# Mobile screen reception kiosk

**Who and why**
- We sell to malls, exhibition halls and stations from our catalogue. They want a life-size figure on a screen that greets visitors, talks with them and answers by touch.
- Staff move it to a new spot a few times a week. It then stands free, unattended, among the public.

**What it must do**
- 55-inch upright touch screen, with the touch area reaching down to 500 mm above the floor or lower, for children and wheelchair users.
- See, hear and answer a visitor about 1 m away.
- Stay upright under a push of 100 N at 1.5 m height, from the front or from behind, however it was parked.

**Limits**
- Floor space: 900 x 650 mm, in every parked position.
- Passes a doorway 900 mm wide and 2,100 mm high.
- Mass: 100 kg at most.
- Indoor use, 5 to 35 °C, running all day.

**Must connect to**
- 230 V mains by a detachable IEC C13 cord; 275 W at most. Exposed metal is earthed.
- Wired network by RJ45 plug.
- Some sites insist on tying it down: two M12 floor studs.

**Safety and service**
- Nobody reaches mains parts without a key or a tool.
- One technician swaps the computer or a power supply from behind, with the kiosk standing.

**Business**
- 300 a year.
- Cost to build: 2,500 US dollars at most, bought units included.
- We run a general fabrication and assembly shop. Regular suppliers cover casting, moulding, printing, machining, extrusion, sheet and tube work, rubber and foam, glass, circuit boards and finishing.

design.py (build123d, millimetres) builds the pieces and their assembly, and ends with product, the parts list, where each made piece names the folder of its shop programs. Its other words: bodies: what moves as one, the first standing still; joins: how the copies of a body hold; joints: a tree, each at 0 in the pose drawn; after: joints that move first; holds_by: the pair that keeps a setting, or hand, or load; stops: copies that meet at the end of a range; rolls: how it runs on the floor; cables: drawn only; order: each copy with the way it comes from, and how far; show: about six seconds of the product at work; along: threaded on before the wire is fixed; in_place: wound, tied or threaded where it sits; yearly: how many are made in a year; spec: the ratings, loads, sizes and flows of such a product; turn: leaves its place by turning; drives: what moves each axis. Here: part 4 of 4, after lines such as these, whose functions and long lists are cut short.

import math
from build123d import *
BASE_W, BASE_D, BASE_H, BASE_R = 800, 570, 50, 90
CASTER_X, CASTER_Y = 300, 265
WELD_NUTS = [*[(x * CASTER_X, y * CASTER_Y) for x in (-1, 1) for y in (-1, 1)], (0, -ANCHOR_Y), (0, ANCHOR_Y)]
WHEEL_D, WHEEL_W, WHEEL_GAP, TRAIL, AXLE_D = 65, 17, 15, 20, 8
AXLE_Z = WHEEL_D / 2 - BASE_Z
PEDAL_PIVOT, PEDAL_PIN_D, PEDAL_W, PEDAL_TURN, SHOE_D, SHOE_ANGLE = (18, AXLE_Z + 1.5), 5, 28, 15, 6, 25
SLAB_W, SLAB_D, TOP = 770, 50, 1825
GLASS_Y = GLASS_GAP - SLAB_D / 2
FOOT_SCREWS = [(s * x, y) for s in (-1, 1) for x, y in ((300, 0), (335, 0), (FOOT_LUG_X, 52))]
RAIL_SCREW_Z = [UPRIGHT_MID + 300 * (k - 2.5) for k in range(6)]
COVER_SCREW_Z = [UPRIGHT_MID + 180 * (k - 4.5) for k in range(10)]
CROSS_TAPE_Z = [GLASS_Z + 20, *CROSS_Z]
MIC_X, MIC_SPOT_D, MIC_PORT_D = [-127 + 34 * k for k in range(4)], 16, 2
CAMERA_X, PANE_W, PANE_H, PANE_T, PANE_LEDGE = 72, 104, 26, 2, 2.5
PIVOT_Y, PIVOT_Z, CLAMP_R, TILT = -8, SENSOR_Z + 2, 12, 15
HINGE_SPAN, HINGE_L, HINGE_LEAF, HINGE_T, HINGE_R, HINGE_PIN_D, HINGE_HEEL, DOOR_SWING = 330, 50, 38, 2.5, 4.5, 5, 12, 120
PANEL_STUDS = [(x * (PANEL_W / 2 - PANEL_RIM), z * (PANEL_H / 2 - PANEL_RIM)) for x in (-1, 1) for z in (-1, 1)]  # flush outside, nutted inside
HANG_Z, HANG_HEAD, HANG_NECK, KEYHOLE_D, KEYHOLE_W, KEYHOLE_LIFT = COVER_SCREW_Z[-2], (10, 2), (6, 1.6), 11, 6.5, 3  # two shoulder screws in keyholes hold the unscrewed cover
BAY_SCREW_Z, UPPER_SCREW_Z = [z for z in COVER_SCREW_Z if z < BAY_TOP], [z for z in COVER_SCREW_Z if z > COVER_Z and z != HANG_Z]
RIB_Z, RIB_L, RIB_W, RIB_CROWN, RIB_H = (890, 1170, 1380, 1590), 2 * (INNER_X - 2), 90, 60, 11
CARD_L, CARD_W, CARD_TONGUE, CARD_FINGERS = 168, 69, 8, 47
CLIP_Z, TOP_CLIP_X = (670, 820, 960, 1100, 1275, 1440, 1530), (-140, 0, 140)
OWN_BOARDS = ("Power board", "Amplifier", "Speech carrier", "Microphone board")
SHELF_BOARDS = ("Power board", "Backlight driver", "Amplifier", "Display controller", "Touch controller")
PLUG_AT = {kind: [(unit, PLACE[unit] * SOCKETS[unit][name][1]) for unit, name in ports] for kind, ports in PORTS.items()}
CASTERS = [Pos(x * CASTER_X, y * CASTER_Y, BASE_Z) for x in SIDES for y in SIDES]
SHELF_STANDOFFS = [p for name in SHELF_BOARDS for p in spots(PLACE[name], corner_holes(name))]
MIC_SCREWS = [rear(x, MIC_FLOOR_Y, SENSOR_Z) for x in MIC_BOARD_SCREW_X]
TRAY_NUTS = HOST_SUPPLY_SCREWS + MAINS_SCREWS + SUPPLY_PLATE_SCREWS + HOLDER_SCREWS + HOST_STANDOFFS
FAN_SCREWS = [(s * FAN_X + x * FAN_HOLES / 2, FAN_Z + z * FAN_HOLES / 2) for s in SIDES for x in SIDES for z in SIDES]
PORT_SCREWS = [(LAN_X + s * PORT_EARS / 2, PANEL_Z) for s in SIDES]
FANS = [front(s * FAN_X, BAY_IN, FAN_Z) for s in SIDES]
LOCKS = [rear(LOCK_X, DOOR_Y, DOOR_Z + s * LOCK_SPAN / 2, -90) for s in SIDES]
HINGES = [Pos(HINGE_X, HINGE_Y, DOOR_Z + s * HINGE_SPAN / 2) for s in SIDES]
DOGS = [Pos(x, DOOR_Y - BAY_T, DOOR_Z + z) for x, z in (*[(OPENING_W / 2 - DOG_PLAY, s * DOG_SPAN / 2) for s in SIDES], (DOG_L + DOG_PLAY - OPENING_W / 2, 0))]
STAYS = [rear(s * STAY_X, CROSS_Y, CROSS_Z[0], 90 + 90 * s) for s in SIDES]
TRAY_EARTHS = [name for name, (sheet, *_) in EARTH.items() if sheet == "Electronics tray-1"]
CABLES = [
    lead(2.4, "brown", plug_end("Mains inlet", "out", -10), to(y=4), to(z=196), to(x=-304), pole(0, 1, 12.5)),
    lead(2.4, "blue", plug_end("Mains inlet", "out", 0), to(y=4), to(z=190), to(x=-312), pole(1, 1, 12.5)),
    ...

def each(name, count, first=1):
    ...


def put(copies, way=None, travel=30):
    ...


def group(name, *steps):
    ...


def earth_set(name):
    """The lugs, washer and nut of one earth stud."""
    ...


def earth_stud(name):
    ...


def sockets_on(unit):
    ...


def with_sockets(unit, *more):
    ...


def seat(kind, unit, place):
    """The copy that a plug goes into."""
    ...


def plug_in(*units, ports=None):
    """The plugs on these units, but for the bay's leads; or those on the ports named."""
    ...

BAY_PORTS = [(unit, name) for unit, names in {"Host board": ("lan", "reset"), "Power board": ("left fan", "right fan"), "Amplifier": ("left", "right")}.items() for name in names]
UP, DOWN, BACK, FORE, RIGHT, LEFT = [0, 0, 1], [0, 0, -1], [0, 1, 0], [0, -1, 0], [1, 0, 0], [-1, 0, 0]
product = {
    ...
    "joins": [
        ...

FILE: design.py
        *[[f"{kind} plug-{k}", seat(kind, unit, place), "press"] for kind, places in PLUG_AT.items() for k, (unit, place) in enumerate(places, 1)],
        *[[copy, f"Upright-{k // len(COVER_SCREW_Z) + 1}", "crimp"] for k, copy in enumerate(each("Rivet nut", 2 * COVER_SCREW_Z))],
        ["Mains inlet-1", "Connector plate-1", "snap"],
        *[[copy, f"{unit}-1", "solder"] for unit in OWN_BOARDS for copy in sockets_on(unit)], *[[copy, "Speech carrier-1", "solder"] for copy in each("Core socket", 2)],
        # Adhesive; the thermal pad clings by its own tack
        *[[tape, face, "glue"] for tape in each("Side tape", 2) + each("Cross tape", CROSS_TAPE_Z) for face in ("Glass carrier-1", "Front glass-1")],
        *[[copy, "Glass carrier-1", "glue"] for copy in each("Setting block", 2) + each("Side seal", 2) + each("End seal", 2)], ["Touch film-1", "Front glass-1", "glue"],
        *[[copy, "Sensor bezel-1", "glue"] for copy in ["Acoustic mesh-1", "Camera pane-1", "Light pipe-1"]], ["Microphone strip-1", "Acoustic mesh-1", "glue"],
        *[[copy, "Microphone board-1", "glue"] for copy in each("Microphone boot", MIC_X)], *[[copy, "Bay shell-1", "glue"] for copy in each("Speaker gasket", 2)],
        *[[copy, "Cross member-1", "glue"] for copy in each("LCD block", 2)], ["Door seal-1", "Rear door-1", "glue"], ["Tail seal-1", "Glass carrier-1", "glue"], ["Thermal pad-1", "Controller plate-1", "glue"],
        *[[copy, f"Upright-{k // len(CLIP_Z) + 1}", "glue"] for k, copy in enumerate(each("Cable clip", 2 * len(CLIP_Z)))],
        *[[copy, "Cross member-2", "glue"] for copy in each("Top clip", TOP_CLIP_X)],
    ],
    "joints": [
        # The pedal's toggle, its lock on the swivel, and the cam locks' stops and tumblers lie inside the bought units
        *[joint for k, place in enumerate(CASTERS, 1) for joint in (
            {"name": f"swivel {k}", "type": "hinge", "on": "frame", "moves": f"caster {k}", "at": list(place.position), "axis": UP},
            {"name": f"wheel {k}", "type": "hinge", "on": f"caster {k}", "moves": f"wheel {k}", "at": list(place.position + (-TRAIL, 0, AXLE_Z)), "axis": BACK},
            {"name": f"brake {k}", "type": "hinge", "on": f"caster {k}", "moves": f"pedal {k}", "at": list(place.position + (PEDAL_PIVOT[0], 0, PEDAL_PIVOT[1])), "axis": BACK,
             "range": [0, PEDAL_TURN], "holds_by": [f"Caster pedal-{k}", f"Caster hood-{k}"]})],
        {"name": "camera tilt", "type": "hinge", "on": "frame", "moves": "camera", "at": [CAMERA_X, PIVOT_Y, PIVOT_Z], "axis": RIGHT, "range": [0, TILT], "holds_by": ["Tilt screw-3", "Camera bracket-1"]},
        {"name": "door", "type": "hinge", "on": "frame", "moves": "door", "at": list(HINGES[0].position), "axis": DOWN, "range": [0, DOOR_SWING], "after": {"lock 1": 90, "lock 2": 90}, "holds_by": "hand"},
        *[{"name": f"lock {k}", "type": "hinge", "on": "door", "moves": f"lock {k}", "at": list(place.position), "axis": BACK, "range": [0, 90], "holds_by": [f"Lock plug-{k}", f"Lock housing-{k}"]}
          for k, place in enumerate(LOCKS, 1)],
        *[{"name": f"fan {k}", "type": "hinge", "on": "frame", "moves": f"fan {k}", "at": list(place.position), "axis": BACK} for k, place in enumerate(FANS, 1)],
    ],
    "stops": [{"joint": "door", "at": DOOR_SWING, "between": ["Door leaf-1", "Bay leaf-1"]},
              *[{"joint": "camera tilt", "at": angle, "between": ["Tilt screw-3", "Camera bracket-1"]} for angle in (0, TILT)],
              *[{"joint": f"brake {k}", "at": PEDAL_TURN, "between": [f"Caster pedal-{k}", f"Caster wheel-{k}"]} for k in range(1, 5)]],
    "drives": [{"joint": f"fan {k}", "by": [f"Fan frame-{k}", f"Fan rotor-{k}"], "rated": 0.002, "peak": 0.004, "speed": 15000} for k in (1, 2)],  # only the fans are driven, and they run whenever the mains is on
    "rolls": {"along": RIGHT, "wheels": [[f"wheel {k}", f"Caster wheel-{k}"] for k in range(1, 5)]},
    "cables": CABLES,
    "order": [
        group("carrier", put("Glass carrier-1"), put([*each("Tray stud", 4), *each("Camera stud", 2), *each("Speech standoff", 4), earth_stud("frame")], FORE, 15)),
        *[group(f"cross member {k}", put(f"Cross member-{k}"), put(each("Cross member nut", 2, 2 * k - 1) + each("Stay nut", STAYS) * (k == 1), FORE, 35)) for k in (1, 2, 3)],
        put("Foot bar-1"), put(each("Upright", 2), UP), put(each("Gusset", 2), BACK), *[put(f"@cross member {k}", BACK, 50) for k in (1, 2, 3)], put("@carrier", FORE), put(each("Dowel", 2), DOWN),
        put(each("Rivet nut", 2 * COVER_SCREW_Z), BACK),
        group("top", put("Base top-1"), put(earth_stud("base"), DOWN, 15)),
        group("base", put("Caster plate-1"), put(each("Weld nut", WELD_NUTS), UP), put(each("Base stiffener", 3), UP, 50), put(each("Ballast bar", 2), UP, 50),
              put("Base skirt-1", FORE, BASE_D / 2), put("Base skirt-2", BACK, BASE_D / 2), put("@top", UP),
              *[put([f"Caster {piece}-{k}" for piece in ("stem", "hood", "wheel", "pedal")], DOWN) for k in range(1, 5)]),
        put("Side rail-1", LEFT), put("Side rail-2", RIGHT), put(each("Rail washer", RAIL_SCREW_Z), RIGHT), put(each("Rail screw", RAIL_SCREW_Z), RIGHT),
        put(each("Rail washer", RAIL_SCREW_Z, len(RAIL_SCREW_Z) + 1), LEFT), put(each("Rail screw", RAIL_SCREW_Z, len(RAIL_SCREW_Z) + 1), LEFT),
        group("cap", put("Top cap-1"), put("Corner key-1", LEFT), put("Corner key-2", RIGHT)), put("@cap", UP, 50), put(each("Cap washer", 2), BACK), put(each("Cap screw", 2), BACK),
        put(each("Side tape", 2), FORE), put(each("Cross tape", CROSS_TAPE_Z), FORE), put(each("Setting block", 2), FORE),
        group("glass", put("Front glass-1"), put("Touch film-1", BACK)), put("@glass", FORE), {"put": ["Tail seal-1"], "in_place": "poured"},
        with_sockets("Microphone board", put(each("Microphone grommet", MIC_SCREWS), BACK), put(each("Microphone boot", MIC_X), FORE)),
        group("bezel", put("Sensor bezel-1"), put(["Acoustic mesh-1", "Camera pane-1"], FORE), put("Microphone strip-1", FORE), put("Light pipe-1", FORE), put("Bezel gasket-1", BACK),
              put("@microphone board", BACK), put(each("Microphone washer", MIC_SCREWS), BACK), put(each("Microphone screw", MIC_SCREWS), BACK)),
        put("@bezel", FORE), put(each("Bezel washer", 4), BACK), put(each("Bezel screw", 4), BACK),
        put(each("Side seal", 2), BACK, 50), put(each("End seal", 2), BACK, 50), put(each("LCD block", 2), BACK, 50), put(["LCD chassis-1", "LCD panel-1"], BACK, 60),
        put(each("LCD bracket", 4), BACK), put(each("Bracket screw", 4) + each("LCD screw", 4), BACK), put(each("Cable clip", 2 * len(CLIP_Z)) + each("Top clip", TOP_CLIP_X), BACK, 50),
        group("cradle", put("Camera cradle-1"), put(["Cradle nut-1", "Cradle nut-3"], RIGHT, 10), put(["Cradle nut-2", "Cradle nut-4"], LEFT, 10), put("Camera-1", FORE), put(each("Camera screw", 4), BACK), *plug_in("Camera")),
        group("camera", put("Camera bracket-1"), put("@cradle", BACK, 50), put(["Tilt screw-1", "Tilt screw-3"], LEFT), put(["Tilt screw-2", "Tilt screw-4"], RIGHT)),
        put("@camera", BACK, 50), put(each("Camera nut", 2), BACK),
        with_sockets("Speech carrier", put(each("Core socket", 2) + each("Core spacer", 2), BACK), put(each("Spacer screw", 2), FORE), put("Speech core-1", BACK), put(each("Core screw", 2), BACK)),
        put("@speech carrier", BACK, 50), put(each("Speech screw", 4), BACK),
        group("card", put(["Graphics card-1", "Graphics cooler-1"]), put(each("Cooler screw", 4), BACK)),
        group("graphics", put("Card holder-1"), put("Holder nut-1", LEFT, 10), put("Riser card-1", FORE), put(each("Riser screw", 2), LEFT),
              {"put": ["@card"], "path": [[CARD_TONGUE + 0.5, 0, 0], [0, -80, 0]]}, put("Card screw-1", RIGHT)),
        group("supply", put("Display supply-1"), put("Supply plate-1", FORE), put(each("Display supply screw", 4), FORE)),
        group("tray", put("Electronics tray-1"), put([*each("Tray clinch nut", TRAY_NUTS), *map(earth_stud, TRAY_EARTHS)], FORE), put(each("Host standoff", 4), BACK),
              put("@supply", BACK), put(["Host supply-1", "Mains block-1"], BACK), put(each("Supply plate screw", 4) + each("Host supply screw", 4) + each("Mains block screw", 2), BACK),
              put(["Host board-1", "Host cooler-1", "Host memory-1", "Host drive-1"], BACK), put(each("Host screw", 4), BACK),
              put("@graphics", BACK, 70), put(each("Holder screw", 2), BACK, 70)),
        put("@tray", BACK, 60), put(each("Tray washer", 4), BACK), put(each("Tray nut", 4), BACK), *earth_set("tray"), *earth_set("frame"),
        with_sockets("Power board"), with_sockets("Amplifier"),
        group("controllers", put("Controller plate-1"), put(each("Board standoff", SHELF_STANDOFFS), FORE), put("Thermal pad-1", BACK), put("@power board", BACK), put("@amplifier", BACK),
              put(["Backlight driver-1", "Display controller-1", "Touch controller-1"], BACK), put(each("Board screw", SHELF_STANDOFFS), BACK)),
        put("@controllers", BACK), put(each("Plate screw", 4), BACK), *plug_in("Host board", "Graphics card", *SHELF_BOARDS, "LCD chassis", "Speech carrier", "Microphone board"),
        put("@base", DOWN), put(each("Foot washer", FOOT_SCREWS), DOWN, 50), put(each("Foot screw", FOOT_SCREWS), DOWN, 60), *earth_set("base"),
        group("connectors", put("Connector plate-1"), put([*each("Connector stud", PANEL_STUDS), earth_stud("plate")], BACK), *earth_set("plate"),
              put(["Mains inlet-1", "Reset button-1"], BACK, 50), put(["Network port-1", "Reset nut-1"], FORE), put(each("Port screw", PORT_SCREWS), BACK), *plug_in("Mains inlet")),
        *[group(f"speaker {k}", put(f"Speaker-{k}"), put(each("Speaker grommet", 2, 2 * k - 1), FORE)) for k in (1, 2)],
        group("bay", put("Bay shell-1"), put(each("Bay stay", STAYS), FORE, 50), put([*each("Speaker standoff", 4), earth_stud("bay")], BACK), put(each("Bay leaf nut", 4), LEFT, 10),
              *[put([f"Fan frame-{k}", f"Fan rotor-{k}"], FORE, 60) for k in (1, 2)], put(each("Fan screw", FAN_SCREWS), BACK),
              put(each("Speaker gasket", 2), FORE), *[put(f"@speaker {k}", FORE, 60) for k in (1, 2)], put(each("Speaker washer", 4), FORE), put(each("Speaker screw", 4), FORE),
              put("Antenna socket-1", FORE), put("Antenna nut-1", BACK), put("Antenna-1", BACK),
              put("@connectors", BACK, 70), put(each("Connector nut", PANEL_STUDS), FORE), *earth_set("bay")),
        put("@bay", BACK, 80), put(each("Bay screw", 2 * BAY_SCREW_Z), BACK), put(each("Stay screw", STAYS), BACK, 70),
        group("cover", put("Upper cover-1"), put(earth_stud("cover"), BACK), put(each("Cover rib", RIB_Z), FORE), *earth_set("cover")),
        put(each("Shoulder screw", 2), BACK), {"put": ["@cover"], "path": [[0, 0, KEYHOLE_LIFT], [0, 15, 0]]}, put(each("Cover screw", 2 * UPPER_SCREW_Z), BACK),
        # Through the opening: the inlet's cores go into the mains block, and the other leads of bay and cover onto studs and sockets that face the fitter
        *earth_set("inlet"), *earth_set("bond"), *plug_in(ports=BAY_PORTS), put("Antenna plug-1", BACK, 10),
        group("door", put("Rear door-1"), put(each("Door dog", DOGS), FORE), put([*each("Filter standoff", 4), earth_stud("door")], BACK), put(each("Door leaf nut", 4), FORE),
              put(["Door seal-1", "Filter pad-1"], FORE), put("Filter frame-1", FORE), put(each("Filter screw", 4), FORE),
              *[put([f"Lock housing-{k}", f"Lock plug-{k}"], BACK) for k in (1, 2)], put(each("Lock nut", 2), FORE), put(each("Lock cam", 2), FORE), put(each("Cam screw", 2), FORE), *earth_set("door")),
        # The door is hooked in by its dogs and swung shut with its cams turned back; locked, it lies true while the hinges are screwed on
        *earth_set("hinge"), {**put("@door", BACK, 60), "turn": {"at": list(HINGES[0].position), "axis": DOWN, "angle": 60}},
        *[put([f"Door leaf-{k}", f"Bay leaf-{k}"], BACK, 50) for k in (1, 2)], put(each("Door leaf screw", 4), BACK), put(each("Bay leaf screw", 4), RIGHT),
    ],
    "show": [
        {"move": {"roll": 400}, "seconds": 1.3},
        {"move": {f"swivel {k}": 90 for k in range(1, 5)}, "seconds": 0.8},
        {"move": {f"brake {k}": PEDAL_TURN for k in range(1, 5)}, "seconds": 0.5},
        {"move": {"lock 1": 90, "lock 2": 90}, "seconds": 0.4},
        {"move": {"door": 100}, "seconds": 0.8},
        {"move": {"door": 0}, "seconds": 0.7},
        {"move": {"lock 1": 0, "lock 2": 0, "camera tilt": TILT}, "seconds": 0.5},
        {"light": True, "move": {"fan 1": 1440, "fan 2": 1440}, "seconds": 1.5, "steady": True},
    ],
    "spec": {"grams": 81000,
             "size": [BASE_W, 2 * (CASTER_Y + WHEEL_W) + WHEEL_GAP, TOP], "mates": [["Weld nut-5", "M12"], ["Weld nut-6", "M12"]], "volts": 230, "watts": 275,
             "loads": [{"on": "Front glass-1", "newtons": 100, "way": BACK, "at": [0, GLASS_Y, 1500]}]},
}
